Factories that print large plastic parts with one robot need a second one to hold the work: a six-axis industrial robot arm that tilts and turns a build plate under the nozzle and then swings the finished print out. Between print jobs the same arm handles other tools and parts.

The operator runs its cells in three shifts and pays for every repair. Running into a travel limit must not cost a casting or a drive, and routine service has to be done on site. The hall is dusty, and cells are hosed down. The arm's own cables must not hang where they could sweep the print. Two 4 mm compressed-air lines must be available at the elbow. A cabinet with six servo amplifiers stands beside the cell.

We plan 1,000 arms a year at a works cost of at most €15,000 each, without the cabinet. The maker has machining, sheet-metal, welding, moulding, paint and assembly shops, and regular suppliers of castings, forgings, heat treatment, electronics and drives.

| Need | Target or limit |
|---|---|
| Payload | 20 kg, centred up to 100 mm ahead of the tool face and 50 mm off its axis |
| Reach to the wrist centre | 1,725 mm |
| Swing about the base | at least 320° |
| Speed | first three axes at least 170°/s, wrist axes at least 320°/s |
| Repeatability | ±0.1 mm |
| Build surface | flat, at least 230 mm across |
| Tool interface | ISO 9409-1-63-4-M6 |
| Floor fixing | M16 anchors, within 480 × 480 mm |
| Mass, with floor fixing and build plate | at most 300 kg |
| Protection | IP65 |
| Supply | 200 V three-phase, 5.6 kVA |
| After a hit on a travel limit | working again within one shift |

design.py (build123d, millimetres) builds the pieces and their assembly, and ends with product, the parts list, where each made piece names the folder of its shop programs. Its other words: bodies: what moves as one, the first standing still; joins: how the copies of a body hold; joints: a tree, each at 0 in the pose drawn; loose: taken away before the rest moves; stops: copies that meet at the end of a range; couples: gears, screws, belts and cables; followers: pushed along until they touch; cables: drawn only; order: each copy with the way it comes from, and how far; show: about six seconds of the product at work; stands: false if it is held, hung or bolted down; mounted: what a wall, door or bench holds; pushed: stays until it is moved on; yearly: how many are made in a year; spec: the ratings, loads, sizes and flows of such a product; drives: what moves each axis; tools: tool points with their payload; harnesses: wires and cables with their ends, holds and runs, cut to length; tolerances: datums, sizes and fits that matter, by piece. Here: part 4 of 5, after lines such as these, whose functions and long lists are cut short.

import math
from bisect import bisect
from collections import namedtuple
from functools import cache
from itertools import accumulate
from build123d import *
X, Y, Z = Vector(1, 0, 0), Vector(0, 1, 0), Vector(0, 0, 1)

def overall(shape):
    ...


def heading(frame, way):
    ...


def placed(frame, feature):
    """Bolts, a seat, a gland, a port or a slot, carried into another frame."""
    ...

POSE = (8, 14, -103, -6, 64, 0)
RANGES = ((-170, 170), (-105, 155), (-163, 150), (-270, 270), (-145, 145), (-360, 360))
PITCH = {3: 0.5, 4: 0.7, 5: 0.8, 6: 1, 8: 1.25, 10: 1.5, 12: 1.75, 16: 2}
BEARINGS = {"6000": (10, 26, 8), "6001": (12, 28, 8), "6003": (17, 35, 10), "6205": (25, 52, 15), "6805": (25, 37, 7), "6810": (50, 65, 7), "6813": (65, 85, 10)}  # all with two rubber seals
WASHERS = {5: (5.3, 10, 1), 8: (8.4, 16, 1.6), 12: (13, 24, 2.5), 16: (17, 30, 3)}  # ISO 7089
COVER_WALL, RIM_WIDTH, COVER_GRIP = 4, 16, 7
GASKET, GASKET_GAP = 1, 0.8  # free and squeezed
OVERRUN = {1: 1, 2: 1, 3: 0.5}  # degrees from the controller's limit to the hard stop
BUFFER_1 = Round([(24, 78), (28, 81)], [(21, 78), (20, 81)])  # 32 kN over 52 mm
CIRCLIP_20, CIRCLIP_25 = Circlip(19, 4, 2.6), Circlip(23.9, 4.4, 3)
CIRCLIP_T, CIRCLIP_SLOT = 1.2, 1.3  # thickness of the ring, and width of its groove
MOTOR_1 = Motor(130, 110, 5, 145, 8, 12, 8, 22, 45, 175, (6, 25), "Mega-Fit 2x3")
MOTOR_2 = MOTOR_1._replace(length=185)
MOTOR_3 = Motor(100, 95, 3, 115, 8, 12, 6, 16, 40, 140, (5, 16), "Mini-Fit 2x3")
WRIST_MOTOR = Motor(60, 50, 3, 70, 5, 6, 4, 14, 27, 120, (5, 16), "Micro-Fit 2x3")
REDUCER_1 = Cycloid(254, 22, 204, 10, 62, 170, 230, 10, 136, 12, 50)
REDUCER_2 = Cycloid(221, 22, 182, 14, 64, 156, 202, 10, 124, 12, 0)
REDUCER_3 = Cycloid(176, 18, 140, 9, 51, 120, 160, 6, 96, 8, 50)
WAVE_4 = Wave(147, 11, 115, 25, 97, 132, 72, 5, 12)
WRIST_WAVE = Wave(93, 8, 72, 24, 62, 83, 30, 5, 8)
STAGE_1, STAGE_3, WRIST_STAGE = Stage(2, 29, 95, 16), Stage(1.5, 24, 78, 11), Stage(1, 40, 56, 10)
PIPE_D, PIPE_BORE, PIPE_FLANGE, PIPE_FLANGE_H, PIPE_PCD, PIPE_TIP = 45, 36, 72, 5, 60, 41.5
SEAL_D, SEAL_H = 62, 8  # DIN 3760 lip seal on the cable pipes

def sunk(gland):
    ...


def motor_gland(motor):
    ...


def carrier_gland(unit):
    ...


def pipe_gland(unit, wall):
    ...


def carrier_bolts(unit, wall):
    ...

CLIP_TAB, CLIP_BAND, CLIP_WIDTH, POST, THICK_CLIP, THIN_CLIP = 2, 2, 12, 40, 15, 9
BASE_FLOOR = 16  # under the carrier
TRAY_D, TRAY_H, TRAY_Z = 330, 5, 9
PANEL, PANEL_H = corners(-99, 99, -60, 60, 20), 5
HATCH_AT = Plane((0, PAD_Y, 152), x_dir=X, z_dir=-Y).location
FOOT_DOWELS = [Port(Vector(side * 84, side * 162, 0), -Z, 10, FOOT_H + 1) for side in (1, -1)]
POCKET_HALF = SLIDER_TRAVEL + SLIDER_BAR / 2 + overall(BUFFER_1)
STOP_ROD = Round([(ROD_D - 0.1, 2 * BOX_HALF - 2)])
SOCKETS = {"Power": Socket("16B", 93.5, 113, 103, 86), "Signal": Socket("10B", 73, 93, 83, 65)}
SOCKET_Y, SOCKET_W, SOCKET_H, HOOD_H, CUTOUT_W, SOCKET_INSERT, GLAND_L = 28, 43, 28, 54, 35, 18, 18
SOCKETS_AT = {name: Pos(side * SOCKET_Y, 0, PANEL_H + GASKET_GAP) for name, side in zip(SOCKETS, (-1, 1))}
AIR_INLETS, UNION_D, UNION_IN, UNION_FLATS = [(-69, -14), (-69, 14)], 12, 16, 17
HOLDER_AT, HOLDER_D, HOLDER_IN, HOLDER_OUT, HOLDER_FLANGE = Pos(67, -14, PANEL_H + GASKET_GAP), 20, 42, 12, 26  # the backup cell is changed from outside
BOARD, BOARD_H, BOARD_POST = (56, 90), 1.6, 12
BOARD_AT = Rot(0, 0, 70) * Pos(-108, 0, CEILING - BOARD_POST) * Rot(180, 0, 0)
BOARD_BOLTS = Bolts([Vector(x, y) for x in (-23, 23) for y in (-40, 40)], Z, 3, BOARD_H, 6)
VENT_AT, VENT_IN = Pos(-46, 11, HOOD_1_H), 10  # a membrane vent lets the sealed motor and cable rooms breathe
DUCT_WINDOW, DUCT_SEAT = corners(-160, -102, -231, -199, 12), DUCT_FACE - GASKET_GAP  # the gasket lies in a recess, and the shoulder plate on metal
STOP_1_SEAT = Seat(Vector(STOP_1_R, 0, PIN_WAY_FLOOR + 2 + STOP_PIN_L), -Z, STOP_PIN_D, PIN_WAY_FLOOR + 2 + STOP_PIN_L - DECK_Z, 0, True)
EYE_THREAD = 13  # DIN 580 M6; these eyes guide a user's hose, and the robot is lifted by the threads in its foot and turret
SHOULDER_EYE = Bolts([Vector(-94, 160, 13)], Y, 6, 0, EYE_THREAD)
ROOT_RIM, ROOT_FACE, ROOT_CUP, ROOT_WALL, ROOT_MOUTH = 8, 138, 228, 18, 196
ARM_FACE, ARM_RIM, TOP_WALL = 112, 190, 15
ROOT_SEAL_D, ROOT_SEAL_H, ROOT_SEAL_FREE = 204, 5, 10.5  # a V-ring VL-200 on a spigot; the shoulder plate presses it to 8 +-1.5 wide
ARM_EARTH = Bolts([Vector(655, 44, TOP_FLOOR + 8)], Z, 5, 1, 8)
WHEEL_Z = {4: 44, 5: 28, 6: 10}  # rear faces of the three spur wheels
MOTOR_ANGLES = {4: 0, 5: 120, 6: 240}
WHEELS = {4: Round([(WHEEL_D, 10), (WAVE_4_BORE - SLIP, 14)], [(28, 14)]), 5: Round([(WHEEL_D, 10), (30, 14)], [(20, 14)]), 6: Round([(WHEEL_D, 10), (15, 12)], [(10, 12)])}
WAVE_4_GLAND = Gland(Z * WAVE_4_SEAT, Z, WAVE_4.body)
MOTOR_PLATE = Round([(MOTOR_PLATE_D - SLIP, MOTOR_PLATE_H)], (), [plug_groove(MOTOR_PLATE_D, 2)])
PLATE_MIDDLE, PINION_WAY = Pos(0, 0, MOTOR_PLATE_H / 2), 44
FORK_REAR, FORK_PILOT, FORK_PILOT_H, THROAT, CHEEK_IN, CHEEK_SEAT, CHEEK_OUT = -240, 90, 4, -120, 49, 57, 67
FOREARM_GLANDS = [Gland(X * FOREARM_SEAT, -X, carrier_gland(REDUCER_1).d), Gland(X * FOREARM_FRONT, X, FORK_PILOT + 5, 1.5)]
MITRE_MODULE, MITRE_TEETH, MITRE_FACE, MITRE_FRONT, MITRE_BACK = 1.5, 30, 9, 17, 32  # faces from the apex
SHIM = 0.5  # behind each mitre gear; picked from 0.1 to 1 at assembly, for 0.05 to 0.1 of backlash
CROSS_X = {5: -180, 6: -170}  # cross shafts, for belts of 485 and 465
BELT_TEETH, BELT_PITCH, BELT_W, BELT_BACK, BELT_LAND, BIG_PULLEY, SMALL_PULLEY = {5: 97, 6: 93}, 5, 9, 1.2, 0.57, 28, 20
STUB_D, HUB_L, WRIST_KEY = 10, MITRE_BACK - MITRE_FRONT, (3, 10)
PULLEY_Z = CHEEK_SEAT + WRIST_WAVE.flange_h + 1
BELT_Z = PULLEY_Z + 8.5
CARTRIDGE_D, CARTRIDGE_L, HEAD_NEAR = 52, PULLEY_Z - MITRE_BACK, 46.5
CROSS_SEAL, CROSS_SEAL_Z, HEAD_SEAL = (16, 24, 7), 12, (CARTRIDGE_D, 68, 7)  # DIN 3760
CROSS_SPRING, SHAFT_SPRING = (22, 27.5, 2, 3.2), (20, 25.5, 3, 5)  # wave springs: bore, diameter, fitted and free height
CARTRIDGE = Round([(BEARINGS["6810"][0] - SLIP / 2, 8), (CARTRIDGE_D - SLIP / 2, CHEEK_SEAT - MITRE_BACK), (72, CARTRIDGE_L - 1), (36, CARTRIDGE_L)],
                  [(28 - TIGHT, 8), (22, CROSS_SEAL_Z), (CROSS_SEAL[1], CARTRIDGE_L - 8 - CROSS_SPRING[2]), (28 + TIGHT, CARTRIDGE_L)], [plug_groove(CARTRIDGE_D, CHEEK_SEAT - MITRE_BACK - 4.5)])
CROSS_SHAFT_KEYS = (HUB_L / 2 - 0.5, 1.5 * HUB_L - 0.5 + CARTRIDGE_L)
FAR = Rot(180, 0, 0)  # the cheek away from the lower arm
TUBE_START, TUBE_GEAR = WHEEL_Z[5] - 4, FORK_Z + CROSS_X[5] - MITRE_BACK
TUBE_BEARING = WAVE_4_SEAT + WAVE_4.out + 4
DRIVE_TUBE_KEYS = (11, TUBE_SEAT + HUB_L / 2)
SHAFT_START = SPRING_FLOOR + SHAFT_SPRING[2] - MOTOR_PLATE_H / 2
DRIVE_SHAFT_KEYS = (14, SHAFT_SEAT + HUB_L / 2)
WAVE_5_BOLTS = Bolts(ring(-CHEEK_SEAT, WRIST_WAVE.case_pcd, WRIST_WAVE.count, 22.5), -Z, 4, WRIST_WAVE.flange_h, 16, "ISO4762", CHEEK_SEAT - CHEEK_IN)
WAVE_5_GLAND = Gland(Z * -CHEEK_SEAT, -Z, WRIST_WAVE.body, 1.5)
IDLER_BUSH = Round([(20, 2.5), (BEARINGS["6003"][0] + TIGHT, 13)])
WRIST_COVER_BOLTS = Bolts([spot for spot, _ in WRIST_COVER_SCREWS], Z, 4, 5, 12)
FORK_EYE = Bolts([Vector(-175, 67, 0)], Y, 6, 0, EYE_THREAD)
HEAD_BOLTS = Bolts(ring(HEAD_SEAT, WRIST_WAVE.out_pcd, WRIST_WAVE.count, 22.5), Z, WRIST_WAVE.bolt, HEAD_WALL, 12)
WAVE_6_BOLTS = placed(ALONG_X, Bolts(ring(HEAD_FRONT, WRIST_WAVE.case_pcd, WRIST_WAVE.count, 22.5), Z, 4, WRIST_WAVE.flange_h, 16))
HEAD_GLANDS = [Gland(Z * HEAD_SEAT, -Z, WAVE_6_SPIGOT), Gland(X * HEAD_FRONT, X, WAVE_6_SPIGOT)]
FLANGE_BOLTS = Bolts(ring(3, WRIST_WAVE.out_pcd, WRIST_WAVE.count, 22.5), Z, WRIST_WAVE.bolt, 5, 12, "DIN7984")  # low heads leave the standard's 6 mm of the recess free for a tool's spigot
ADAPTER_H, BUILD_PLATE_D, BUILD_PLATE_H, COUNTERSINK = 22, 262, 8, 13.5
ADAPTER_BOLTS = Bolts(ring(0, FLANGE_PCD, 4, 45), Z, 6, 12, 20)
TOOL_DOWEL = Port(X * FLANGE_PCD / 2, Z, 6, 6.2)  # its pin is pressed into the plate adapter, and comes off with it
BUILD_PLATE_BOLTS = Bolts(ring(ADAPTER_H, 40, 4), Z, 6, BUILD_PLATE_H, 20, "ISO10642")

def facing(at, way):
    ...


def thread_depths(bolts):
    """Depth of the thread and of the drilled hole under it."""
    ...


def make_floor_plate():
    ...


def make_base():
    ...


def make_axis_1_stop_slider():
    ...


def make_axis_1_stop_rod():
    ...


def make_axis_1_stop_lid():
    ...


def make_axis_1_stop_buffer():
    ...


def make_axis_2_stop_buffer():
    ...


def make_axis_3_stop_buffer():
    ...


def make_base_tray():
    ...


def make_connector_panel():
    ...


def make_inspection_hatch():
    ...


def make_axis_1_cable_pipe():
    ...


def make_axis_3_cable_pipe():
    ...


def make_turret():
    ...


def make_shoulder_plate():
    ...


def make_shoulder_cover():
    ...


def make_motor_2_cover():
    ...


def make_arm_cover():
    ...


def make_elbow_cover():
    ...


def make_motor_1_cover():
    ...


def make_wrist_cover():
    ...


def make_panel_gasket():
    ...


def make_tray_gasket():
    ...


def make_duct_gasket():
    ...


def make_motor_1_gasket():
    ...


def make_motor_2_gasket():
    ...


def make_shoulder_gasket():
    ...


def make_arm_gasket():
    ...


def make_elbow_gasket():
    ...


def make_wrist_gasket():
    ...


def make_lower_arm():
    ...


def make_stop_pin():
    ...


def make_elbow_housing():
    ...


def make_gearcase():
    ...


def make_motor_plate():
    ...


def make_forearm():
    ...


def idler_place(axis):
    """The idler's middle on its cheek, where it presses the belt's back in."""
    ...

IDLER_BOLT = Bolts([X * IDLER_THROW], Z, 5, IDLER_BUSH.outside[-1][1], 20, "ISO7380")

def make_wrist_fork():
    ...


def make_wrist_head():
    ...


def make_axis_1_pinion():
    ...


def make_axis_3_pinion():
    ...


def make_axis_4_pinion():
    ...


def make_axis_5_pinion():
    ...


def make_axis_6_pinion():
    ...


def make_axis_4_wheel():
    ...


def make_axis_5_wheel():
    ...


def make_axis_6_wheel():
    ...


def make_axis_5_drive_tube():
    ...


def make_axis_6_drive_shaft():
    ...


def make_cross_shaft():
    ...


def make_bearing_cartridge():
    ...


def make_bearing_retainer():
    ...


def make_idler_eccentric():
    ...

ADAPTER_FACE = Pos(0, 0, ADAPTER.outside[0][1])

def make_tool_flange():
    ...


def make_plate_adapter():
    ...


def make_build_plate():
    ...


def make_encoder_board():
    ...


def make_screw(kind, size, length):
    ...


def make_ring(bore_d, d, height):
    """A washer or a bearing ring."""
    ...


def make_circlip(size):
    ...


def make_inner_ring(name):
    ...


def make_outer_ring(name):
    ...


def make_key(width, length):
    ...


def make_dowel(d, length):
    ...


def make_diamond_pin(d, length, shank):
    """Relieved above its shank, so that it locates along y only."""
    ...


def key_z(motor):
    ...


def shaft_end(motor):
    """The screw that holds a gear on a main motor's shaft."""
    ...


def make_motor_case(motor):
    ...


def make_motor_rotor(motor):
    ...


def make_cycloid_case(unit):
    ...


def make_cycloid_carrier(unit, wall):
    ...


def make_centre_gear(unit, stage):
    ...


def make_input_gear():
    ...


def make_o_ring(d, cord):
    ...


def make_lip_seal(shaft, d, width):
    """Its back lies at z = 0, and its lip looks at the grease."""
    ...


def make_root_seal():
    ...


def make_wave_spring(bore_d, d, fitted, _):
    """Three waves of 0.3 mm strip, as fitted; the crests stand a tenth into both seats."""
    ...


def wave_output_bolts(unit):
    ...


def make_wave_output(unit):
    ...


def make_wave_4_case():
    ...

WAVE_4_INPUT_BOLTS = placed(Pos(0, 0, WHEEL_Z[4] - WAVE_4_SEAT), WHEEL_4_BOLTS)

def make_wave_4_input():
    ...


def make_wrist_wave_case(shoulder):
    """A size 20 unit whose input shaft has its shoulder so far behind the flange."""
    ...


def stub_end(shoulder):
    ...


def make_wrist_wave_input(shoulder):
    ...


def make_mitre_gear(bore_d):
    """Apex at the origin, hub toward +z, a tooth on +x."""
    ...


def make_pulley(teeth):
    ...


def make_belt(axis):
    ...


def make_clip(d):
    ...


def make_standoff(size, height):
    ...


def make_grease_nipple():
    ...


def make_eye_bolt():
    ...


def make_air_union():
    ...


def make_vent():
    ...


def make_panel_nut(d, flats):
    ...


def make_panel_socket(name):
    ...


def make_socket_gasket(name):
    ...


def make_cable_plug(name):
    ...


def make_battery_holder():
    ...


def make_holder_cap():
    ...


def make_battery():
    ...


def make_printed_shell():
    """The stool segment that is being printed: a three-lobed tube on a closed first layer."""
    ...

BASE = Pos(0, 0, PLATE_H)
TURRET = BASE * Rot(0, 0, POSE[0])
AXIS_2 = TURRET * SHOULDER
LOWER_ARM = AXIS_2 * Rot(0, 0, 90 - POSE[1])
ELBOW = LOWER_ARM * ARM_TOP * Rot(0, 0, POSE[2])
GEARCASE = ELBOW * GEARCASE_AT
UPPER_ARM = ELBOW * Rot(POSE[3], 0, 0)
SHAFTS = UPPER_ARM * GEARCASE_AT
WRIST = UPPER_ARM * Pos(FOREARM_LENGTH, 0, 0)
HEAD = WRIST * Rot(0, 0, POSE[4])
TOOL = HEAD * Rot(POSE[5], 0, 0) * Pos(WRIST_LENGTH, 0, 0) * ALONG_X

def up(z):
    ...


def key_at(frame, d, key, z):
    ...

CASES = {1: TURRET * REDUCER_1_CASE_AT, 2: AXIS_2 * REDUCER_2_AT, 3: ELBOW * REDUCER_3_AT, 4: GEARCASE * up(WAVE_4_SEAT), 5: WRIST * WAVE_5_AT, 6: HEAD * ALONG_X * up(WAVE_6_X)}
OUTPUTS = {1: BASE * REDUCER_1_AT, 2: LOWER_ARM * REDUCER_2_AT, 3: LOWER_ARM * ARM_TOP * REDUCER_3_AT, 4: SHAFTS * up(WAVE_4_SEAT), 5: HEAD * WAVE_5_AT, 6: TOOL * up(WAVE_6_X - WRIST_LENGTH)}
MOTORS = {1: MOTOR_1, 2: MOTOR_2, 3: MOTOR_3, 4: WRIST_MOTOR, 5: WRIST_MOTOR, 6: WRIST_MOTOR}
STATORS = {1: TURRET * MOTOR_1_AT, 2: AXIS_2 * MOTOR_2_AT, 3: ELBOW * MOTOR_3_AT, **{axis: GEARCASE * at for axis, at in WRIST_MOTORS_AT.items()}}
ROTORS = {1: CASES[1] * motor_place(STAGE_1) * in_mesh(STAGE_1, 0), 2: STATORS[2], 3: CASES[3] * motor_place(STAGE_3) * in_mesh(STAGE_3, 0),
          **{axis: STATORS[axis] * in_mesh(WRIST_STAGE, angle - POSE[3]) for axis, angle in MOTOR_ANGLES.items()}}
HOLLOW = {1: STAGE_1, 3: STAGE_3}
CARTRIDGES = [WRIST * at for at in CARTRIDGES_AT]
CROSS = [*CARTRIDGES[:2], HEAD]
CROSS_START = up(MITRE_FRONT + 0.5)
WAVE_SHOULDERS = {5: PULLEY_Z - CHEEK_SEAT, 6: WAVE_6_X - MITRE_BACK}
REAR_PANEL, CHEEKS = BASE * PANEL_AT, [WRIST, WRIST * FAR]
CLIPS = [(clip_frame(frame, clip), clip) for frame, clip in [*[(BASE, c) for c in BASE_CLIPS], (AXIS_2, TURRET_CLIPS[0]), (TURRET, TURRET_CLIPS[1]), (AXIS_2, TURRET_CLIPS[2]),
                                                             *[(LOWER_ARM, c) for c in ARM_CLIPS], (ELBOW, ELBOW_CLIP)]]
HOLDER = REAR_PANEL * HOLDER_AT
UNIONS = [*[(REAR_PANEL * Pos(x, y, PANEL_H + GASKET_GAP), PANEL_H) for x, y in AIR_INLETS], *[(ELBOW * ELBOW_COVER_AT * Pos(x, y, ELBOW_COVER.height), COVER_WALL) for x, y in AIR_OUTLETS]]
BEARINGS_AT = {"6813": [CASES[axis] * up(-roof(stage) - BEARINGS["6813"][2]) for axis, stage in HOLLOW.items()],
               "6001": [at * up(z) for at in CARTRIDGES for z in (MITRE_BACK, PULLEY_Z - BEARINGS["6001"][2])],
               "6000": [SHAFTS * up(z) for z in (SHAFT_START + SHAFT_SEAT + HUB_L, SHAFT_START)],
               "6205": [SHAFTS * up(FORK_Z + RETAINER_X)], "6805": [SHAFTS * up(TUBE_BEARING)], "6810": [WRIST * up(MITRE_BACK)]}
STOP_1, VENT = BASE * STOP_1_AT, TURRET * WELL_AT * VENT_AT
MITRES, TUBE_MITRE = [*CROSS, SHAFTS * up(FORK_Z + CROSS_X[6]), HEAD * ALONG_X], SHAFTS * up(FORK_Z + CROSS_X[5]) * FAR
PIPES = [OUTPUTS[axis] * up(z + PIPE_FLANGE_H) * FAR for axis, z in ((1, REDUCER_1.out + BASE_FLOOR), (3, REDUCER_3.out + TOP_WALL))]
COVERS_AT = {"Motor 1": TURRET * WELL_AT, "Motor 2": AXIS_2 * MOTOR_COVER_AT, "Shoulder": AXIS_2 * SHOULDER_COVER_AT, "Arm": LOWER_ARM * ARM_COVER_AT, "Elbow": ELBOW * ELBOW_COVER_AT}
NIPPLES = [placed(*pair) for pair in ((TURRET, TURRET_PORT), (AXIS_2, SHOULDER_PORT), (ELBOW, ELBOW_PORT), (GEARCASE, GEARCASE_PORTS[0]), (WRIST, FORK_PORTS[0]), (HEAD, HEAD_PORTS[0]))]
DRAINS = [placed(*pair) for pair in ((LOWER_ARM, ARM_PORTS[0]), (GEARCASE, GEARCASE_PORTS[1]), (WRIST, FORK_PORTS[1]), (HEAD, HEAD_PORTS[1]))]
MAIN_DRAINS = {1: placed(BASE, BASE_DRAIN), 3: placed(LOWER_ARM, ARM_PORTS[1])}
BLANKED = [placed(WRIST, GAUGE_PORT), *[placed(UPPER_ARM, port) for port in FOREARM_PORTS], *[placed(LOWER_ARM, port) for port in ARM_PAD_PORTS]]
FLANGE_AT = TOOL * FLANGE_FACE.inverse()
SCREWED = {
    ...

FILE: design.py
    "Idler screw, thread lock": [placed(WRIST * idler_place(axis), IDLER_BOLT) for axis in CROSS_X],
    "Axis 5 case screw": [placed(WRIST, WAVE_5_BOLTS)],
    "Head screw": [placed(HEAD, HEAD_BOLTS)],
    "Axis 6 case screw": [placed(HEAD, WAVE_6_BOLTS)],
    "Wrist cover screw": [placed(at, WRIST_COVER_BOLTS) for at in CHEEKS],
    "Flange screw": [placed(FLANGE_AT, FLANGE_BOLTS)],
    "Adapter screw": [placed(TOOL, ADAPTER_BOLTS)],
    "Build plate screw": [placed(TOOL, BUILD_PLATE_BOLTS)],
}
WASHERED = {place: SCREWED[f"{place} screw"][0] for place in ("Foot", "Axis 2 carrier", "Axis 3 carrier", "Head")}


def screws(name):
    lift = WASHERS[SCREWED[name][0].size][2] if name.removesuffix(" screw") in WASHERED else 0
    return [facing(p + b.way * (b.grip + lift), b.way) * make_screw(b.kind, b.size, b.length) for b in SCREWED[name] for p in b.spots]


def washers(place):
    bolts = WASHERED[place]
    return [facing(p + bolts.way * bolts.grip, bolts.way) * make_ring(*WASHERS[bolts.size]) for p in bolts.spots]


def port_plug(port):
    return facing(port.at, port.way) * make_screw("ISO4026", port.d, port.d)


def face_seal(frame, gland):
    return frame * facing(gland.at, gland.way) * up(-sunk(gland) / 2) * make_o_ring(gland.d, gland.cord)


def plug_seal(frame, shape):
    d, z, width = shape.grooves[0]
    return frame * up(z + width / 2) * make_o_ring(d - 0.3, 1.5)


def pilot_seal(frame, unit):
    return frame * up(-unit.pilot_h / 2) * make_o_ring(unit.body - 3.6, 2)


def inner_rings(size):
    return [at * make_inner_ring(size) for at in BEARINGS_AT[size]]


def outer_rings(size):
    return [at * make_outer_ring(size) for at in BEARINGS_AT[size]]


def each(frames, piece):
    return [frame * piece for frame in frames]


if __name__ == "__main__":
    assembly = Compound(children=[
        Pos() * make_floor_plate(),  # Floor plate-1
        BASE * Pos(FOOT_DOWELS[0].at) * up(-12) * make_dowel(FOOT_DOWELS[0].d, 24),  # Foot dowel-1
        BASE * Plane(FOOT_DOWELS[1].at, x_dir=FOOT_DOWELS[1].at).location * up(-12) * make_diamond_pin(FOOT_DOWELS[1].d, 24, 12),  # Foot diamond pin-1
        BASE * make_base(),  # Base-1
        STOP_1 * make_axis_1_stop_slider(),  # Axis 1 stop slider-1
        STOP_1 * up(-overall(STOP_ROD) / 2) * make_axis_1_stop_rod(),  # Axis 1 stop rod-1
        *each([STOP_1 * side * up(POCKET_HALF - overall(BUFFER_1)) for side in (Pos(), FAR)], make_axis_1_stop_buffer()),  # Axis 1 stop buffer
        BASE * make_axis_1_stop_lid(),  # Axis 1 stop lid-1
        TURRET * Pos(STOP_1_SEAT.at) * FAR * make_stop_pin(),  # Stop pin-1
        BASE * up(TRAY_Z) * make_tray_gasket(),  # Tray gasket-1
        BASE * make_base_tray(),  # Base tray-1
        BASE * BOARD_AT * make_encoder_board(),  # Encoder board-1
        *each([BASE * BOARD_AT * Pos(p) * up(-BOARD_POST) for p in BOARD_BOLTS.spots], make_standoff(3, BOARD_POST)),  # Board standoff
        *each([facing(b.spots[0], b.way) for b in SCREWED["Earth screw"]], make_ring(5.3, 10, ARM_EARTH.grip)),  # Earth washer
        HOLDER * make_ring(HOLDER_D, HOLDER_FLANGE, GASKET),  # Holder seal-1
        HOLDER * up(-HOLDER_IN) * make_battery_holder(),  # Battery holder-1
        HOLDER * up(-PANEL_H) * make_panel_nut(HOLDER_D, 24),  # Holder nut-1
        HOLDER * up(HOLDER_OUT) * make_battery(),  # Encoder battery-1
        HOLDER * up(4) * make_holder_cap(),  # Holder cap-1
        REAR_PANEL * make_panel_gasket(),  # Panel gasket-1
        REAR_PANEL * make_connector_panel(),  # Connector panel-1
        REAR_PANEL * SOCKETS_AT["Power"] * make_socket_gasket("Power"),  # Power socket gasket-1
        REAR_PANEL * SOCKETS_AT["Power"] * make_panel_socket("Power"),  # Power socket-1
        REAR_PANEL * SOCKETS_AT["Power"] * up(SOCKET_H) * make_cable_plug("Power"),  # Power plug-1
        REAR_PANEL * SOCKETS_AT["Signal"] * make_socket_gasket("Signal"),  # Signal socket gasket-1
        REAR_PANEL * SOCKETS_AT["Signal"] * make_panel_socket("Signal"),  # Signal socket-1
        REAR_PANEL * SOCKETS_AT["Signal"] * up(SOCKET_H) * make_cable_plug("Signal"),  # Signal plug-1
        *each([at for at, _ in UNIONS], make_ring(UNION_D, UNION_FLATS, GASKET)),  # Union seal
        *each([at for at, _ in UNIONS], make_air_union()),  # Air union
        *each([at * up(-wall) for at, wall in UNIONS], make_panel_nut(UNION_D, 15)),  # Union nut
        BASE * HATCH_AT * make_inspection_hatch(),  # Inspection hatch-1
        PIPES[0] * make_axis_1_cable_pipe(),  # Axis 1 cable pipe-1
        CASES[1] * make_cycloid_case(REDUCER_1),  # Axis 1 reducer case-1
        OUTPUTS[1] * make_cycloid_carrier(REDUCER_1, BASE_FLOOR),  # Axis 1 reducer carrier-1
        CASES[1] * make_centre_gear(REDUCER_1, STAGE_1),  # Axis 1 centre gear-1
        pilot_seal(CASES[1], REDUCER_1),  # Axis 1 O-ring-1
        *inner_rings("6813"),  # Centre gear bearing inner ring
        *outer_rings("6813"),  # Centre gear bearing outer ring
        *each([at * up(-2 - SEAL_H) for at in BEARINGS_AT["6813"]], make_lip_seal(PIPE_D, SEAL_D, SEAL_H)),  # Pipe seal
        TURRET * make_turret(),  # Turret-1
        STATORS[1] * make_motor_case(MOTOR_1),  # Axis 1 motor-1
        ROTORS[1] * make_motor_rotor(MOTOR_1),  # Axis 1 rotor-1
        ROTORS[1] * up(MOTOR_1.collar) * make_axis_1_pinion(),  # Axis 1 pinion-1
        *each([key_at(ROTORS[axis], MOTOR_1.shaft, MOTOR_1.key, key_z(MOTOR_1)) for axis in (1, 2)], make_key(*MOTOR_1.key)),  # Large key
        *each([key_at(ROTORS[axis], MOTORS[axis].shaft, MOTOR_3.key, key_z(MOTORS[axis])) for axis in (3, 4, 5, 6)], make_key(*MOTOR_3.key)),  # Motor key
        *each([ROTORS[axis] * up(MOTORS[axis].reach + 2) for axis in HOLLOW], make_ring(5.3, 28, 2)),  # Pinion washer
        COVERS_AT["Motor 1"] * make_motor_1_gasket(),  # Motor 1 gasket-1
        COVERS_AT["Motor 1"] * make_motor_1_cover(),  # Motor 1 cover-1
        VENT * make_ring(UNION_D, UNION_FLATS, GASKET),  # Vent seal-1
        VENT * make_vent(),  # Vent-1
        VENT * up(-COVER_WALL) * make_panel_nut(UNION_D, 15),  # Vent nut-1
        STATORS[2] * make_motor_case(MOTOR_2),  # Axis 2 motor-1
        ROTORS[2] * make_motor_rotor(MOTOR_2),  # Axis 2 rotor-1
        ROTORS[2] * make_input_gear(),  # Axis 2 input gear-1
        CASES[2] * make_cycloid_case(REDUCER_2),  # Axis 2 reducer case-1
        OUTPUTS[2] * make_cycloid_carrier(REDUCER_2, ROOT_WALL),  # Axis 2 reducer carrier-1
        pilot_seal(CASES[2], REDUCER_2),  # Axis 2 O-ring-1
        *each([facing(b.spots[0], b.way) for b in SCREWED["Axis 2 stop screw"]], make_axis_2_stop_buffer()),  # Axis 2 stop buffer

        COVERS_AT["Motor 2"] * make_motor_2_gasket(),  # Motor 2 gasket-1
        COVERS_AT["Motor 2"] * make_motor_2_cover(),  # Motor 2 cover-1
        AXIS_2 * up(DUCT_SEAT) * make_duct_gasket(),  # Duct gasket-1
        AXIS_2 * make_shoulder_plate(),  # Shoulder plate-1
        COVERS_AT["Shoulder"] * make_shoulder_gasket(),  # Shoulder gasket-1
        COVERS_AT["Shoulder"] * make_shoulder_cover(),  # Shoulder cover-1
        *each([COVERS_AT["Shoulder"] * Plane(SHOULDER_EYE.spots[0], x_dir=Z, z_dir=Y).location, WRIST * Plane(FORK_EYE.spots[0], x_dir=Z, z_dir=Y).location], make_eye_bolt()),  # Eye bolt
        LOWER_ARM * make_lower_arm(),  # Lower arm-1
        LOWER_ARM * up(ROOT_FACE - ROOT_SEAL_H) * make_root_seal(),  # Shoulder seal-1
        COVERS_AT["Arm"] * make_arm_gasket(),  # Arm gasket-1
        COVERS_AT["Arm"] * make_arm_cover(),  # Arm cover-1
        PIPES[1] * make_axis_3_cable_pipe(),  # Axis 3 cable pipe-1
        CASES[3] * make_cycloid_case(REDUCER_3),  # Axis 3 reducer case-1
        OUTPUTS[3] * make_cycloid_carrier(REDUCER_3, TOP_WALL),  # Axis 3 reducer carrier-1
        CASES[3] * make_centre_gear(REDUCER_3, STAGE_3),  # Axis 3 centre gear-1
        pilot_seal(CASES[3], REDUCER_3),  # Axis 3 O-ring-1
        *each([facing(b.spots[0], b.way) for b in SCREWED["Axis 3 stop screw"]], make_axis_3_stop_buffer()),  # Axis 3 stop buffer
        ELBOW * make_elbow_housing(),  # Elbow housing-1
        STATORS[3] * make_motor_case(MOTOR_3),  # Axis 3 motor-1
        ROTORS[3] * make_motor_rotor(MOTOR_3),  # Axis 3 rotor-1
        ROTORS[3] * up(MOTOR_3.collar) * make_axis_3_pinion(),  # Axis 3 pinion-1
        COVERS_AT["Elbow"] * make_elbow_gasket(),  # Elbow gasket-1
        COVERS_AT["Elbow"] * make_elbow_cover(),  # Elbow cover-1
        GEARCASE * make_gearcase(),  # Gearcase-1
        GEARCASE * PLATE_MIDDLE.inverse() * make_motor_plate(),  # Motor plate-1
        *each([STATORS[axis] for axis in MOTOR_ANGLES], make_motor_case(WRIST_MOTOR)),  # Wrist motor
        *each([ROTORS[axis] for axis in MOTOR_ANGLES], make_motor_rotor(WRIST_MOTOR)),  # Wrist rotor
        ROTORS[4] * up(WRIST_MOTOR.collar) * make_axis_4_pinion(),  # Axis 4 pinion-1
        ROTORS[5] * up(WRIST_MOTOR.collar) * make_axis_5_pinion(),  # Axis 5 pinion-1
        ROTORS[6] * up(WRIST_MOTOR.collar) * make_axis_6_pinion(),  # Axis 6 pinion-1
        SHAFTS * up(WHEEL_Z[4]) * make_axis_4_wheel(),  # Axis 4 wheel-1
        SHAFTS * up(WHEEL_Z[5]) * make_axis_5_wheel(),  # Axis 5 wheel-1
        SHAFTS * up(WHEEL_Z[6] + WRIST_STAGE.width) * FAR * make_axis_6_wheel(),  # Axis 6 wheel-1
        CASES[4] * make_wave_4_case(),  # Axis 4 reducer case-1
        OUTPUTS[4] * make_wave_output(WAVE_4),  # Axis 4 reducer output-1
        OUTPUTS[4] * make_wave_4_input(),  # Axis 4 wave generator-1
        UPPER_ARM * make_forearm(),  # Forearm-1
        SHAFTS * up(TUBE_START) * make_axis_5_drive_tube(),  # Axis 5 drive tube-1
        SHAFTS * up(SHAFT_START) * make_axis_6_drive_shaft(),  # Axis 6 drive shaft-1
        *each([SHAFTS * up(z) for z in (TUBE_GEAR + HUB_L + SHIM, WHEEL_Z[5] - CIRCLIP_T)], make_circlip(CIRCLIP_20)),  # Circlip
        SHAFTS * up(TUBE_BEARING - CIRCLIP_T) * make_circlip(CIRCLIP_25),  # Bearing circlip-1
        *inner_rings("6805"),  # Tube rear bearing inner ring
        *outer_rings("6805"),  # Tube rear bearing outer ring
        *inner_rings("6205"),  # Tube front bearing inner ring
        *outer_rings("6205"),  # Tube front bearing outer ring
        *inner_rings("6000"),  # Shaft bearing inner ring
        *outer_rings("6000"),  # Shaft bearing outer ring
        BEARINGS_AT["6205"][0] * make_bearing_retainer(),  # Bearing retainer-1
        WRIST * make_wrist_fork(),  # Wrist fork-1
        TUBE_MITRE * make_mitre_gear(20),  # Tube mitre gear-1
        *each([TUBE_MITRE * up(z - SHIM) for z in (MITRE_BACK, MITRE_FRONT)], make_ring(20, 28, SHIM)),  # Tube gear shim
        *each(MITRES, make_mitre_gear(STUB_D)),  # Mitre gear
        *each([at * up(MITRE_BACK - SHIM) for at in MITRES], make_ring(STUB_D, 16, SHIM)),  # Gear shim
        *each([at * up(MITRE_BACK + CROSS_SEAL_Z + CROSS_SEAL[2]) * FAR for at in CARTRIDGES], make_lip_seal(*CROSS_SEAL)),  # Cross shaft seal
        *each([at * up(-CROSS_SPRING[2]) for at in BEARINGS_AT["6001"][1::2]], make_wave_spring(*CROSS_SPRING)),  # Cartridge wave spring
        BEARINGS_AT["6000"][1] * up(-SHAFT_SPRING[2]) * make_wave_spring(*SHAFT_SPRING),  # Shaft wave spring-1
        *each([at * up(MITRE_BACK) for at in CARTRIDGES], make_bearing_cartridge()),  # Bearing cartridge
        *each([at * CROSS_START for at in CROSS], make_cross_shaft()),  # Cross shaft
        *inner_rings("6001"),  # Cross bearing inner ring
        *outer_rings("6001"),  # Cross bearing outer ring
        *each([key_at(at * CROSS_START, STUB_D, WRIST_KEY, z) for at in CROSS for z in CROSS_SHAFT_KEYS], make_key(*WRIST_KEY)),  # Small key
        *each([key_at(CASES[axis], STUB_D, WRIST_KEY, -z - HUB_L / 2) for axis, z in WAVE_SHOULDERS.items()], make_key(*WRIST_KEY)),  # Small key
        *each([key_at(SHAFTS, 20, WRIST_KEY, TUBE_START + z) for z in DRIVE_TUBE_KEYS], make_key(*WRIST_KEY)),  # Small key
        *each([key_at(SHAFTS, STUB_D, WRIST_KEY, SHAFT_START + z) for z in DRIVE_SHAFT_KEYS], make_key(*WRIST_KEY)),  # Small key
        *each([facing(b.spots[0] + b.way * (b.grip - 1), b.way) for b in SCREWED["Shaft end screw, thread lock"]], make_ring(4.3, 14, 1)),  # Shaft end washer
        *each([at * up(PULLEY_Z) for at in CROSS[:2]], make_pulley(BIG_PULLEY)),  # Large pulley
        *each([at * up(PULLEY_Z) for at in (WRIST * FAR, HEAD)], make_pulley(SMALL_PULLEY)),  # Small pulley
        WRIST * FAR * up(BELT_Z) * make_belt(5),  # Axis 5 belt-1
        WRIST * up(BELT_Z) * make_belt(6),  # Axis 6 belt-1
        *each([WRIST * idler_place(axis) for axis in CROSS_X], make_idler_eccentric()),  # Idler eccentric
        *each([WRIST * idler_place(axis) * up(IDLER_BUSH.outside[0][1]) for axis in CROSS_X], make_ring(*BEARINGS["6003"])),  # Idler bearing
        *each([at * up(CHEEK_OUT) for at in CHEEKS], make_wrist_gasket()),  # Wrist gasket
        *each(CHEEKS, make_wrist_cover()),  # Wrist cover
        CASES[5] * make_wrist_wave_case(WAVE_SHOULDERS[5]),  # Axis 5 reducer case-1
        OUTPUTS[5] * make_wave_output(WRIST_WAVE),  # Axis 5 reducer output-1
        CASES[5] * make_wrist_wave_input(WAVE_SHOULDERS[5]),  # Axis 5 wave generator-1
        HEAD * make_wrist_head(),  # Wrist head-1
        HEAD * up(HEAD_NEAR) * FAR * make_lip_seal(*HEAD_SEAL),  # Head seal-1
        *inner_rings("6810"),  # Head bearing inner ring
        *outer_rings("6810"),  # Head bearing outer ring
        CASES[6] * make_wrist_wave_case(WAVE_SHOULDERS[6]),  # Axis 6 reducer case-1
        OUTPUTS[6] * make_wave_output(WRIST_WAVE),  # Axis 6 reducer output-1
        CASES[6] * make_wrist_wave_input(WAVE_SHOULDERS[6]),  # Axis 6 wave generator-1
        FLANGE_AT * make_tool_flange(),  # Tool flange-1
        TOOL * Pos(TOOL_DOWEL.at) * up(10) * FAR * make_diamond_pin(TOOL_DOWEL.d, 16, 9.5),  # Tool diamond pin-1
        TOOL * ADAPTER_FACE.inverse() * make_plate_adapter(),  # Plate adapter-1
        TOOL * up(ADAPTER_H) * make_build_plate(),  # Build plate-1
        TOOL * up(ADAPTER_H + BUILD_PLATE_H) * make_printed_shell(),  # Printed shell-1
        *each([at * up(clip.post) for at, clip in CLIPS if clip.d == THICK_CLIP], make_clip(THICK_CLIP)),  # Large clip
        *each([at * up(clip.post) for at, clip in CLIPS if clip.d == THIN_CLIP], make_clip(THIN_CLIP)),  # Small clip
        *each([at for at, clip in CLIPS if clip.post == POST], make_standoff(5, POST)),  # Long standoff
        *each([at for at, clip in CLIPS if clip.post == BOARD_POST], make_standoff(5, BOARD_POST)),  # Short standoff
        *each([facing(port.at, port.way) for port in NIPPLES], make_grease_nipple()),  # Grease nipple
        *map(port_plug, DRAINS),  # Grease plug
        port_plug(MAIN_DRAINS[1]),  # Axis 1 grease plug-1
        port_plug(MAIN_DRAINS[3]),  # Axis 3 grease plug-1
        *map(port_plug, BLANKED),  # Blanking plug
        *[face_seal(*pair) for pair in ((OUTPUTS[1], carrier_gland(REDUCER_1)), (OUTPUTS[2], carrier_gland(REDUCER_2)), (UPPER_ARM, FOREARM_GLANDS[0]))],  # Output O-ring
        face_seal(OUTPUTS[3], carrier_gland(REDUCER_3)),  # Axis 3 output O-ring-1
        *[face_seal(*pair) for pair in ((OUTPUTS[1], pipe_gland(REDUCER_1, BASE_FLOOR)), (OUTPUTS[3], pipe_gland(REDUCER_3, TOP_WALL)))],  # Pipe O-ring
        *[face_seal(STATORS[axis], motor_gland(MOTOR_1)) for axis in (1, 2)],  # Large motor O-ring
        face_seal(STATORS[3], motor_gland(MOTOR_3)),  # Axis 3 motor O-ring-1
        *[face_seal(STATORS[axis], motor_gland(WRIST_MOTOR)) for axis in MOTOR_ANGLES],  # Wrist motor O-ring
        plug_seal(GEARCASE * PLATE_MIDDLE.inverse(), MOTOR_PLATE),  # Motor plate O-ring-1
        face_seal(GEARCASE, WAVE_4_GLAND),  # Axis 4 O-ring-1
        face_seal(UPPER_ARM, FOREARM_GLANDS[1]),  # Fork O-ring-1
        *[plug_seal(at * up(MITRE_BACK), CARTRIDGE) for at in CARTRIDGES],  # Cartridge O-ring
        face_seal(WRIST, WAVE_5_GLAND),  # Axis 5 O-ring-1
        *[face_seal(HEAD, gland) for gland in HEAD_GLANDS],  # Head O-ring
        *washers("Foot"),  # Foot washer
        *washers("Axis 2 carrier"),  # Axis 2 carrier washer
        *washers("Axis 3 carrier"),  # Axis 3 carrier washer
        *washers("Head"),  # Head washer
        *screws("Foot screw"),  # Foot screw
        *screws("Tray screw"),  # Tray screw
        *screws("Board screw"),  # Board screw
        *screws("Earth screw"),  # Earth screw
        *screws("Panel screw"),  # Panel screw
        *screws("Socket screw"),  # Socket screw
        *screws("Hatch screw"),  # Hatch screw
        *screws("Lid screw"),  # Lid screw
        *screws("Rod set screw, thread lock"),  # Rod set screw, thread lock
        *screws("Clip screw"),  # Clip screw
        *screws("Axis 1 case screw"),  # Axis 1 case screw
        *screws("Axis 1 carrier screw"),  # Axis 1 carrier screw
        *screws("Pipe screw"),  # Pipe screw
        *screws("Main motor screw"),  # Main motor screw
        *screws("Pinion screw, thread lock"),  # Pinion screw, thread lock
        *screws("Input gear screw, thread lock"),  # Input gear screw, thread lock
        *screws("Axis 2 case screw"),  # Axis 2 case screw
        *screws("Axis 2 carrier screw"),  # Axis 2 carrier screw
        *screws("Axis 2 stop screw"),  # Axis 2 stop screw
        *screws("Shoulder plate screw"),  # Shoulder plate screw
        *screws("Motor 1 cover screw"),  # Motor 1 cover screw
        *screws("Motor 2 cover screw"),  # Motor 2 cover screw
        *screws("Shoulder cover screw"),  # Shoulder cover screw
        *screws("Arm cover screw"),  # Arm cover screw
        *screws("Elbow cover screw"),  # Elbow cover screw
        *screws("Axis 3 case screw"),  # Axis 3 case screw
        *screws("Axis 3 stop screw"),  # Axis 3 stop screw
        *screws("Axis 3 carrier screw"),  # Axis 3 carrier screw
        *screws("Gearcase screw"),  # Gearcase screw
        *screws("Motor plate screw"),  # Motor plate screw
        *screws("Wrist motor screw"),  # Wrist motor screw
        *screws("Pinion set screw, thread lock"),  # Pinion set screw, thread lock
        *screws("Axis 4 case screw"),  # Axis 4 case screw
        *screws("Axis 4 wheel screw, thread lock"),  # Axis 4 wheel screw, thread lock
        *screws("Forearm screw"),  # Forearm screw
        *screws("Fork screw"),  # Fork screw
        *screws("Retainer screw, thread lock"),  # Retainer screw, thread lock
        *screws("Cartridge screw"),  # Cartridge screw
        *screws("Shaft end screw, thread lock"),  # Shaft end screw, thread lock
        *screws("Idler screw, thread lock"),  # Idler screw, thread lock
        *screws("Axis 5 case screw"),  # Axis 5 case screw
        *screws("Head screw"),  # Head screw
        *screws("Axis 6 case screw"),  # Axis 6 case screw
        *screws("Wrist cover screw"),  # Wrist cover screw
        *screws("Flange screw"),  # Flange screw
        *screws("Adapter screw"),  # Adapter screw
        *screws("Build plate screw"),  # Build plate screw
    ])


# ---------------------------------------------------------------- the product
def copies(name, *numbers):
    return [f"{name}-{n}" for n in numbers or (1,)]


def first(*names):
    return [f"{name}-1" for name in names]


def screw_name(place):
    return next(name for name in SCREWED if name.startswith(f"{place} screw"))


def screw_set(name, *joints):
    """The copies of a screw: all, or those of some of its joints."""
    ends = [0, *accumulate(len(b.spots) for b in SCREWED[name])]
    return [f"{name}-{n + 1}" for k in joints or range(len(ends) - 1) for n in range(ends[k], ends[k + 1])]


def screw_sets(*names):
    return [copy for name in names for copy in screw_set(screw_name(name))]


def washer_set(place):
    return [f"{place} washer-{n + 1}" for n in range(len(WASHERED[place].spots))]


def clip_parts(k):
    """A clip's standoff, if it has one, the clip and its screw."""
    clip, before = CLIPS[k][1], [c for _, c in CLIPS[:k + 1]]
    post = copies("Long standoff" if clip.post == POST else "Short standoff", sum(c.post == clip.post for c in before)) if clip.post else []
    return [*post, *copies("Large clip" if clip.d == THICK_CLIP else "Small clip", sum(c.d == clip.d for c in before)), *screw_set("Clip screw", k)]


def clip_sets(*numbers):
    return [copy for k in numbers for copy in clip_parts(k)]


def made(material, finish, *names):
    return {name: {"folder": name.lower().replace(" ", "_"), "material": material, "finish": finish} for name in names}


def bought(what, grams, finish="bright steel", material="steel", tapped=None, **more):
    if tapped:
        more["threads"] = [thread(False, tapped.size, p, p - tapped.way * thread_depths(tapped)[0]) for p in tapped.spots]
    return {"bought": what, "material": material, "finish": finish, "grams": grams, **more}


def thread(male, d, start, end, pitch=None):
    return {"male": male, "d": d, "pitch": pitch or PITCH[d], "from": start, "to": end}


def rubber(what, grams):
    return bought(what, grams, "black rubber", "rubber NBR")


def o_ring(d, cord):
    return rubber(f"O-ring {d:g} x {cord:g}, NBR 70", round(0.003 * (d + cord) * cord**2, 1))


def lip_seal(*sizes, grams):
    return rubber("rotary shaft seal {} x {} x {}, type A, nbr".format(*sizes), grams)


def wave_spring(sizes, newtons):
    return bought("bearing preload wave spring {} x {}, {} high as fitted, {} free, ".format(*sizes) + f"{newtons} N", 0.5, "blackened spring steel", "spring steel", flexible=True)


def standoff(size, height, grams):
    return bought(f"hexagon standoff M{size} x {height}, male and female", grams, "zinc steel",
                  threads=[thread(True, size, Z * 0, Z * -(size + 1)), thread(False, size, Z * height, Z * (height - 2 * size))])


def servo(watts, rated, peak, brake):
    return f"AC servo motor 200 V {watts} W, {rated} N m rated, {peak} N m peak, 5500 rpm, with shaft seal, 24 V brake {brake} N m and 17-bit absolute encoder"


def hinge(name, on, frame, way=Z, moves=None, axis=None):
    joint = {"name": name, "type": "hinge", "on": on, "moves": moves or name, "at": frame.position, "axis": heading(frame, way)}
    return joint | {"range": [end - POSE[axis - 1] for end in RANGES[axis - 1]]} if axis else joint


def couple(follows, drive, ratio, follower, driver, **more):
    return {"follows": follows, "drive": drive, "ratio": ratio, "between": [follower, driver], **more}


def belt_couple(n, drive):
    return {"follows": f"cross shaft {n}", "drive": drive, "between": [f"Large pulley-{n}", f"Small pulley-{n}"], "belt": f"Axis {n + 4} belt-1"}


def put(what, frame, way=Z, travel=60):
    return {"put": [what] if isinstance(what, str) else what, "from": heading(frame, way), "travel": travel}


def group(name, start, *steps):
    return {"group": name, "steps": [{"put": [start] if isinstance(start, str) else start}, *steps]}


def fasten(name, joint=0, travel=160):
    return {"put": screw_set(screw_name(name), joint), "from": SCREWED[screw_name(name)][joint].way, "travel": travel}


def fasten_on_washers(place):
    return [fasten(place) | {"put": washer_set(place)}, fasten(place)]


def bearing(name, n=1):
    return [f"{name} bearing {side} ring-{n}" for side in ("inner", "outer")]


def fit_posts(*clips):
    return [put(clip_parts(k)[0], CLIPS[k][0], Z, 130) for k in clips]


def fit_clip(k, aside=0):
    """A clip is closed round its harness and screwed down; one whose loop lies under a wall is slid in from the side."""
    at, (clip, screw) = CLIPS[k][0], clip_parts(k)[-2:]
    return [{"put": [clip], "path": [heading(at, X * -aside), heading(at, Z * 130)]} if aside else put(clip, at, Z, 200), put(screw, at, Z, 200)]


def fit_earth(n):
    return [fasten("Earth", n - 1) | {"put": copies("Earth washer", n)}, fasten("Earth", n - 1)]


def fit_cover(name, travel=150):
    return [put(f"{name} gasket-1", COVERS_AT[name], Z, travel), put(f"{name} cover-1", COVERS_AT[name], Z, travel), fasten(f"{name} cover")]


def fit_mitre(n, key, frame):
    """Shim, key, gear, washer and end screw on a shaft's stub."""
    return [put(f"Gear shim-{n}", frame, -Z), put(f"Small key-{key}", frame, X), put(f"Mitre gear-{n}", frame, -Z), put(f"Shaft end washer-{key}", frame, -Z), fasten("Shaft end", key - 1)]


def fit_cartridge(n):
    at = CROSS[n - 1]
    return [group(f"cartridge {n}", f"Bearing cartridge-{n}", put(f"Cartridge O-ring-{n}", at, -Z), put(bearing("Cross", 2 * n - 1), at, -Z), put(f"Cross shaft seal-{n}", at),
                  put(f"Cross shaft-{n}", at), put(f"Cartridge wave spring-{n}", at), put(bearing("Cross", 2 * n), at), *fit_mitre(n, 2 * n - 1, at)),
            put(f"@cartridge {n}", at), fasten("Cartridge", n - 1)]


def fit_belt(n, way, *stubs):
    """Both pulleys are laid in the slack belt, and the three go onto the keyed stubs together; the idler then tightens it."""
    pulleys = [{"put": [f"{size} pulley-{n}"], "path": [heading(WRIST, X * inward), heading(WRIST, way * 40)]} for size, inward in (("Large", 10), ("Small", -10))]
    return [*[put(f"Small key-{k}", frame, X) for k, frame in stubs], group(f"belt {n}", f"Axis {n + 4} belt-1", *pulleys), put(f"@belt {n}", WRIST, way),
            *[step for k, _ in stubs for step in (put(f"Shaft end washer-{k}", WRIST, way), fasten("Shaft end", k - 1))],
            group(f"idler {n}", f"Idler eccentric-{n}", put(f"Idler bearing-{n}", WRIST, way)), put(f"@idler {n}", WRIST, way), fasten("Idler", n - 1)]


def fit_centre_gear(axis, n):
    """The gear comes loose with its reducer. It stands on the press's anvil to take its bearing, and the two then slide into the housing."""
    return [group(f"centre gear {axis}", f"Axis {axis} centre gear-1", put(bearing("Centre gear", n), CASES[axis], -Z)), put(f"@centre gear {axis}", CASES[axis], Z, 120)]


def fit_reducer(axis, n=0):
    """A cycloidal reducer; a hollow one is lowered over the seal and the centre gear of that number, and turned into mesh."""
    parts = first(f"Axis {axis} reducer case", f"Axis {axis} reducer carrier")
    inside = [put(f"Pipe seal-{n}", CASES[axis], Z, 120), *fit_centre_gear(axis, n)] if n else []
    return [*inside, group(f"reducer {axis}", parts, put(f"Axis {axis} O-ring-1", CASES[axis], -Z)), put(f"@reducer {axis}", CASES[axis], Z, 170), fasten(f"Axis {axis} case")]


def fit_motor(axis, seal, key, *gear):
    return [put(seal, STATORS[axis], -Z, 350), group(f"motor {axis}", first(f"Axis {axis} motor", f"Axis {axis} rotor"), put(key, ROTORS[axis], X, 90), *gear),
            put(f"@motor {axis}", STATORS[axis], -Z, 350), fasten("Main motor", axis - 1, 350)]


def fit_pipe(axis, n, travel):
    at = PIPES[n - 1]
    return [put(f"Pipe O-ring-{n}", at, -Z, travel), put(f"Axis {axis} cable pipe-1", at, -Z, travel), fasten("Pipe", n - 1)]


def limits(shape, fit):
    steps = getattr(shape, fit.side)
    (d, end), start = steps[fit.step], steps[fit.step - 1][1] if fit.step else 0
    return {"at": Vector(-d / 2, 0, (start + end) / 2), "d": d, "size": fit.band, "ra": fit.ra}


WHITE, CAST, GEAR_STEEL = "#f4f4f0 paint", "aluminium A356", "case-hardening steel 16MnCr5"
SERVO_1, SERVO_2, SERVO_3, WRIST_SERVO = servo(2000, 6.4, 19, 10), servo(3000, 9.8, 29, 16), servo(1500, 4.8, 14, 7.8), servo(400, 1.27, 3.8, 1.3)
CYCLOID_1 = "hollow cycloidal reducer, size 100C, 36.75 to 1, 980 N m, with angular-contact main bearings and centre gear"
CYCLOID_2 = "cycloidal reducer, size 125N, 160 to 1, 1225 N m, with angular-contact main bearings and input gear"
CYCLOID_3 = "hollow cycloidal reducer, size 42C, 37 to 1, 412 N m, with angular-contact main bearings and centre gear"
STRAIN_WAVE_4 = "strain wave reducer, hollow unit 32, 50 to 1, 76 N m, with crossed roller bearing"
STRAIN_WAVE_5 = "strain wave reducer, high-torque unit 20, 80 to 1, 45 N m, with input shaft and crossed roller bearing"
STRAIN_WAVE_6 = "strain wave reducer, high-torque unit 20, 50 to 1, 33 N m, with input shaft and crossed roller bearing"
HEAVY_PLUGS = {name: f"heavy-duty connector size {SOCKETS[name].size}, IP65, with locking lever and {insert}" for name, insert in (
    ("Power", "four crimp modules: 4 x 40 A, 8 x 16 A and two 12 x 10 A, 250 V"), ("Signal", "a 42-way crimp insert, EMC hood"))}
UNION, CELL_HOLDER = "bulkhead push-in union for 4 mm air tube, M12x1", "panel holder for one AA cell, M20x1, IP67, with spring contact, screw cap and solder tags"
BEARING_NAMES = {"Centre gear": "6813", "Cross": "6001", "Shaft": "6000", "Tube front": "6205", "Tube rear": "6805", "Head": "6810"}
THIN_BEARINGS = {"6813": bought("thin section bearing 65 x 85 x 10, radial, 11.9 kN", 63), "6810": bought("thin section bearing 50 x 65 x 7, radial, 6.1 kN", 26)}
# Each bearing: its name and number, then the copy and the body that carry its inner and its outer ring.
BEARING_SEATS = [("Centre gear", 1, "Axis 1 centre gear-1", "centre gear 1", "Turret-1", "turret"), ("Centre gear", 2, "Axis 3 centre gear-1", "centre gear 3", "Elbow housing-1", "elbow"),
                 *[("Cross", 2 * n - k, f"Cross shaft-{n}", f"cross shaft {n}", f"Bearing cartridge-{n}", "forearm") for n in (1, 2, 3) for k in (0, 1)],
                 ("Shaft", 1, "Axis 6 drive shaft-1", "drive shaft", "Wrist fork-1", "forearm"), ("Shaft", 2, "Axis 6 drive shaft-1", "drive shaft", "Motor plate-1", "elbow"),
                 ("Tube front", 1, "Axis 5 drive tube-1", "drive tube", "Wrist fork-1", "forearm"), ("Tube rear", 1, "Axis 5 drive tube-1", "drive tube", "Forearm-1", "forearm"),
                 ("Head", 1, "Bearing cartridge-3", "forearm", "Wrist head-1", "head")]
SLIDING_RINGS = [*copies("Cross bearing outer ring", 2, 4, 6), "Tube rear bearing outer ring-1", "Head bearing inner ring-1",  # each takes up a chain of lengths
                 "Shaft bearing outer ring-1", *bearing("Shaft", 2),  # preloaded by the shaft's wave spring
                 *copies("Centre gear bearing outer ring", 1, 2)]  # each lies on its seat's shoulder, and the reducer shuts its gear in

PIECES = {
    **made("cast iron", WHITE, "Base"),
    **made("ductile iron", WHITE, "Turret"),
    **made(CAST, WHITE, "Lower arm", "Elbow housing", "Gearcase", "Forearm", "Wrist fork", "Wrist head", "Shoulder cover", "Motor 2 cover", "Arm cover", "Elbow cover", "Wrist cover"),
    **made(CAST, "#b4b6be paint", "Motor 1 cover"),
    **made("mild steel S235", "#c4c4c2 paint", "Floor plate"),
    **made("mild steel S235", WHITE, "Connector panel", "Inspection hatch", "Axis 1 stop lid"),
    **made("aluminium 6061-T6", WHITE, "Shoulder plate"),
    **made("mild steel S235", "zinc steel", "Base tray", "Bearing retainer", *[f"Axis {axis} stop buffer" for axis in OVERRUN]),
    **made("rubber NBR", "grey rubber", "Panel gasket", "Tray gasket", "Duct gasket", "Motor 1 gasket", "Motor 2 gasket", "Shoulder gasket", "Arm gasket", "Elbow gasket", "Wrist gasket"),
    **made(GEAR_STEEL, "grey steel", *[f"Axis {axis} pinion" for axis in (1, 3, 4, 5, 6)], *[f"Axis {axis} wheel" for axis in WHEELS]),
    **made("alloy steel 42CrMo4", "bright steel", "Axis 5 drive tube", "Axis 6 drive shaft", "Cross shaft"),
    **made("steel C45", "blackened steel", "Axis 1 cable pipe", "Axis 3 cable pipe", "Bearing cartridge", "Idler eccentric", "Tool flange"),
    **made("alloy steel 42CrMo4", "blackened steel", "Axis 1 stop slider", "Stop pin"),
    **made("alloy steel 42CrMo4", "zinc steel", "Axis 1 stop rod"),
    **made("aluminium 6061-T6", "aluminium", "Motor plate", "Plate adapter"),
    **made("aluminium 6061-T6", "#2a2422 paint", "Build plate"),
    **made("FR4", "green", "Encoder board"),
    "Axis 1 motor": bought(SERVO_1, 7000, "black paint"),
    "Axis 1 rotor": bought(SERVO_1, 2300, tapped=shaft_end(MOTOR_1)),
    "Axis 2 motor": bought(SERVO_2, 8200, "black paint"),
    "Axis 2 rotor": bought(SERVO_2, 2700, tapped=shaft_end(MOTOR_2)),
    "Axis 3 motor": bought(SERVO_3, 3900, "black paint"),
    "Axis 3 rotor": bought(SERVO_3, 1200, tapped=shaft_end(MOTOR_3)),
    "Wrist motor": bought(WRIST_SERVO, 1300, "black paint"),
    "Wrist rotor": bought(WRIST_SERVO, 350),
    "Axis 1 reducer case": bought(CYCLOID_1, 8600, "grey steel"),
    "Axis 1 reducer carrier": bought(CYCLOID_1, 9900, tapped=carrier_bolts(REDUCER_1, BASE_FLOOR)),
    "Axis 1 centre gear": bought(CYCLOID_1, 3600),
    "Axis 2 reducer case": bought(CYCLOID_2, 5900, "grey steel"),
    "Axis 2 reducer carrier": bought(CYCLOID_2, 8000, tapped=carrier_bolts(REDUCER_2, ROOT_WALL)),
    "Axis 2 input gear": bought(CYCLOID_2, 540),
    "Axis 3 reducer case": bought(CYCLOID_3, 3200, "grey steel"),
    "Axis 3 reducer carrier": bought(CYCLOID_3, 3900, tapped=carrier_bolts(REDUCER_3, TOP_WALL)),
    "Axis 3 centre gear": bought(CYCLOID_3, 1400),
    "Axis 4 reducer case": bought(STRAIN_WAVE_4, 3060, "grey steel"),
    "Axis 4 reducer output": bought(STRAIN_WAVE_4, 900, tapped=wave_output_bolts(WAVE_4)),
    "Axis 4 wave generator": bought(STRAIN_WAVE_4, 290, tapped=WAVE_4_INPUT_BOLTS),
    **{f"Axis {axis} {part}": entry for axis, unit in ((5, STRAIN_WAVE_5), (6, STRAIN_WAVE_6)) for part, entry in (
        ("reducer case", bought(unit, 640, "grey steel")), ("reducer output", bought(unit, 470, tapped=wave_output_bolts(WRIST_WAVE))),
        ("wave generator", bought(unit, 12 + 1.2 * WAVE_SHOULDERS[axis], tapped=stub_end(WAVE_SHOULDERS[axis]))))},
    **{f"Axis {axis} O-ring": o_ring(unit.body - 4, 2) for axis, unit in ((1, REDUCER_1), (2, REDUCER_2), (3, REDUCER_3))},
    **{f"{name} O-ring": o_ring(gland.d, gland.cord) for name, gland in (
        ("Output", FOREARM_GLANDS[0]), ("Pipe", pipe_gland(REDUCER_1, BASE_FLOOR)), ("Axis 3 output", carrier_gland(REDUCER_3)), ("Large motor", motor_gland(MOTOR_1)), ("Axis 3 motor", motor_gland(MOTOR_3)),
        ("Wrist motor", motor_gland(WRIST_MOTOR)), ("Axis 4", WAVE_4_GLAND), ("Fork", FOREARM_GLANDS[1]), ("Axis 5", WAVE_5_GLAND), ("Head", HEAD_GLANDS[0]))},
    **{f"{name} O-ring": o_ring(math.floor(shape.grooves[0][0]), 1.5) for name, shape in (("Motor plate", MOTOR_PLATE), ("Cartridge", CARTRIDGE))},
    **{f"{name} bearing {side} ring": THIN_BEARINGS.get(size, {"bought": f"BEARING {size}"}) for name, size in BEARING_NAMES.items() for side in ("inner", "outer")},
    **{name: {"bought": f"{joints[0].kind} M{joints[0].size}x{joints[0].length}", "finish": "zinc steel"} for name, joints in SCREWED.items()},
    "Flange screw": bought(f"low-head cap screw DIN 7984 M{FLANGE_BOLTS.size}x{FLANGE_BOLTS.length}, class 010.9", 2.8, "zinc steel",
                           threads=[thread(True, FLANGE_BOLTS.size, Z * 0, Z * -FLANGE_BOLTS.length)]),
    **{f"{place} washer": {"bought": f"ISO7089 M{bolts.size}", "finish": "zinc steel"} for place, bolts in WASHERED.items()},
    "Idler bearing": {"bought": "BEARING 6003"},
    "Foot dowel": {"bought": "ISO2338 10x24"},
    "Foot diamond pin": bought("diamond locating pin 10 x 24, hardened", 12),
    "Tool diamond pin": bought("diamond locating pin 6 x 16, hardened", 3),
    **dict.fromkeys(("Grease plug", "Blanking plug"), {"bought": "ISO4026 M6x6"}),
    **{f"Axis {axis} grease plug": {"bought": f"ISO4026 M{port.d}x{port.d}"} for axis, port in MAIN_DRAINS.items()},
    "Grease nipple": bought("grease nipple DIN 71412 A M6", 2, threads=[thread(True, 6, Z * 0, Z * -5)]),
    "Eye bolt": bought("eye bolt DIN 580 M6", 48, "blackened steel", threads=[thread(True, 6, Z * 0, Z * -EYE_THREAD)]),
    "Pipe seal": lip_seal(PIPE_D, SEAL_D, SEAL_H, grams=24),
    "Cross shaft seal": lip_seal(*CROSS_SEAL, grams=3),
    "Head seal": lip_seal(*HEAD_SEAL, grams=20),
    "Shoulder seal": rubber(f"V-ring axial lip seal VL-200 for shafts of 195 to 210, {ROOT_SEAL_FREE} wide free, 8 fitted, nbr", 30),
    "Cartridge wave spring": wave_spring(CROSS_SPRING, 60),
    "Shaft wave spring": wave_spring(SHAFT_SPRING, 50),
    "Gear shim": bought("shim ring DIN 988 10 x 16 x 0.5", 0.5),
    "Tube gear shim": bought("shim ring DIN 988 20 x 28 x 0.5", 1.2),
    "Large key": bought("parallel key DIN 6885 A 6 x 6 x 25", 7),
    "Motor key": bought("parallel key DIN 6885 A 5 x 5 x 16", 3),
    "Small key": bought("parallel key DIN 6885 A 3 x 3 x 10", 0.7),
    "Earth washer": bought("serrated lock washer DIN 6798 A 5.3", 0.4, "zinc steel"),

    "Pinion washer": bought("shaft end washer 5.3 x 28 x 2", 9),
    "Shaft end washer": bought("shaft end washer 4.3 x 14 x 1", 1),
    "Circlip": bought("shaft circlip DIN 471 20 x 1.2, groove 19 x 1.3", 1.3, "blackened spring steel", "spring steel"),
    "Bearing circlip": bought("shaft circlip DIN 471 25 x 1.2, groove 23.9 x 1.3", 1.9, "blackened spring steel", "spring steel"),
    "Mitre gear": bought("mitre bevel gear, module 1.5, 30 teeth, hardened and ground, bore 10 with keyway", 90),
    "Tube mitre gear": bought("mitre bevel gear, module 1.5, 30 teeth, hardened and ground, bore 20 with keyway", 85),
    "Large pulley": bought("timing pulley HTD 5M, 28 teeth, 9 mm belt, bore 10, keyway", 48, "aluminium", "aluminium"),
    "Small pulley": bought("timing pulley HTD 5M, 20 teeth, 9 mm belt, bore 10, keyway", 23, "aluminium", "aluminium"),
    **{f"Axis {axis} belt": rubber(f"timing belt HTD 5M, 9 wide, endless, {teeth * BELT_PITCH} long, {teeth} teeth", 14) | {"flexible": True} for axis, teeth in BELT_TEETH.items()},
    "Large clip": bought(f"nylon loop clamp for a {THICK_CLIP} mm bundle, M5", 2, "black plastic", "PA6"),
    "Small clip": bought(f"nylon loop clamp for a {THIN_CLIP} mm bundle, M5", 1.3, "black plastic", "PA6"),
    "Long standoff": standoff(5, POST, 14),
    "Short standoff": standoff(5, BOARD_POST, 5),
    "Board standoff": standoff(3, BOARD_POST, 2),
    "Encoder battery": bought("lithium thionyl chloride backup cell ER14505 3.6 V, not rechargeable", 19, "#6a3d9a plastic"),
    "Battery holder": bought(CELL_HOLDER, 13, "black plastic", "PA6", threads=[thread(True, HOLDER_D, Z * (HOLDER_IN + z0), Z * (HOLDER_IN + z1), 1) for z0, z1 in ((0, -HOLDER_IN), (4, HOLDER_OUT))]),
    "Holder cap": bought(CELL_HOLDER, 5, "black plastic", "PA6", threads=[thread(False, HOLDER_D, Z * 0, Z * (HOLDER_OUT - 4), 1)]),
    "Holder nut": bought("panel nut M20x1", 6, "chrome", "brass", threads=[thread(False, HOLDER_D, Z * 0, Z * -4, 1)]),
    "Holder seal": rubber("sealing washer 20 x 26 x 1, NBR", 0.3),
    **{f"{name} {part}": entry for name, socket, plug in (("Power", 270, 420), ("Signal", 210, 340)) for part, entry in (
        ("socket", bought(HEAVY_PLUGS[name], socket, "#35373a paint", "aluminium")), ("plug", bought(HEAVY_PLUGS[name], plug, "#35373a paint", "aluminium")),
        ("socket gasket", rubber(f"flange gasket for a size {SOCKETS[name].size} bulkhead housing", 2)))},
    "Air union": bought(UNION, 16, "chrome", "brass", threads=[thread(True, UNION_D, Z * 0, Z * -UNION_IN, 1)]),
    "Vent": bought("pressure-equalising membrane vent M12x1, IP67", 3, "light grey plastic", "PA6", threads=[thread(True, UNION_D, Z * 0, Z * -VENT_IN, 1)]),
    **dict.fromkeys(("Union seal", "Vent seal"), rubber("sealing washer 12 x 17 x 1, NBR", 0.2)),
    **dict.fromkeys(("Union nut", "Vent nut"), bought("panel nut M12x1", 3, "chrome", "brass", threads=[thread(False, UNION_D, Z * 0, Z * -4, 1)])),
    "Printed shell": bought("stool segment being printed, the robot's workpiece", 1100, "#85741f plastic", "PLA", prop=True),
}

BODIES = {
    "base": first("Floor plate", "Base"),
    "stop slider": first("Axis 1 stop slider"),
    "turret": [*first("Turret", "Axis 1 reducer case", "Axis 1 O-ring", "Pipe seal", "Axis 1 motor", "Motor 1 gasket", "Motor 1 cover", "Axis 2 motor", "Axis 2 reducer case", "Axis 2 O-ring",
                      "Motor 2 gasket", "Motor 2 cover", "Duct gasket", "Shoulder plate", "Stop pin", "Shoulder gasket", "Shoulder cover", "Eye bolt"), *copies("Large motor O-ring", 1, 2),
               *first("Vent", "Vent seal", "Vent nut"), *copies("Axis 2 stop buffer", 1, 2), *copies("Grease nipple", 1, 2), "Earth washer-3", "Earth screw-3", *clip_sets(3, 4, 5), *screw_set("Main motor screw", 0, 1),
               *screw_sets("Axis 1 case", "Axis 2 case", "Axis 2 stop", "Shoulder plate", "Motor 1 cover", "Motor 2 cover", "Shoulder cover")],
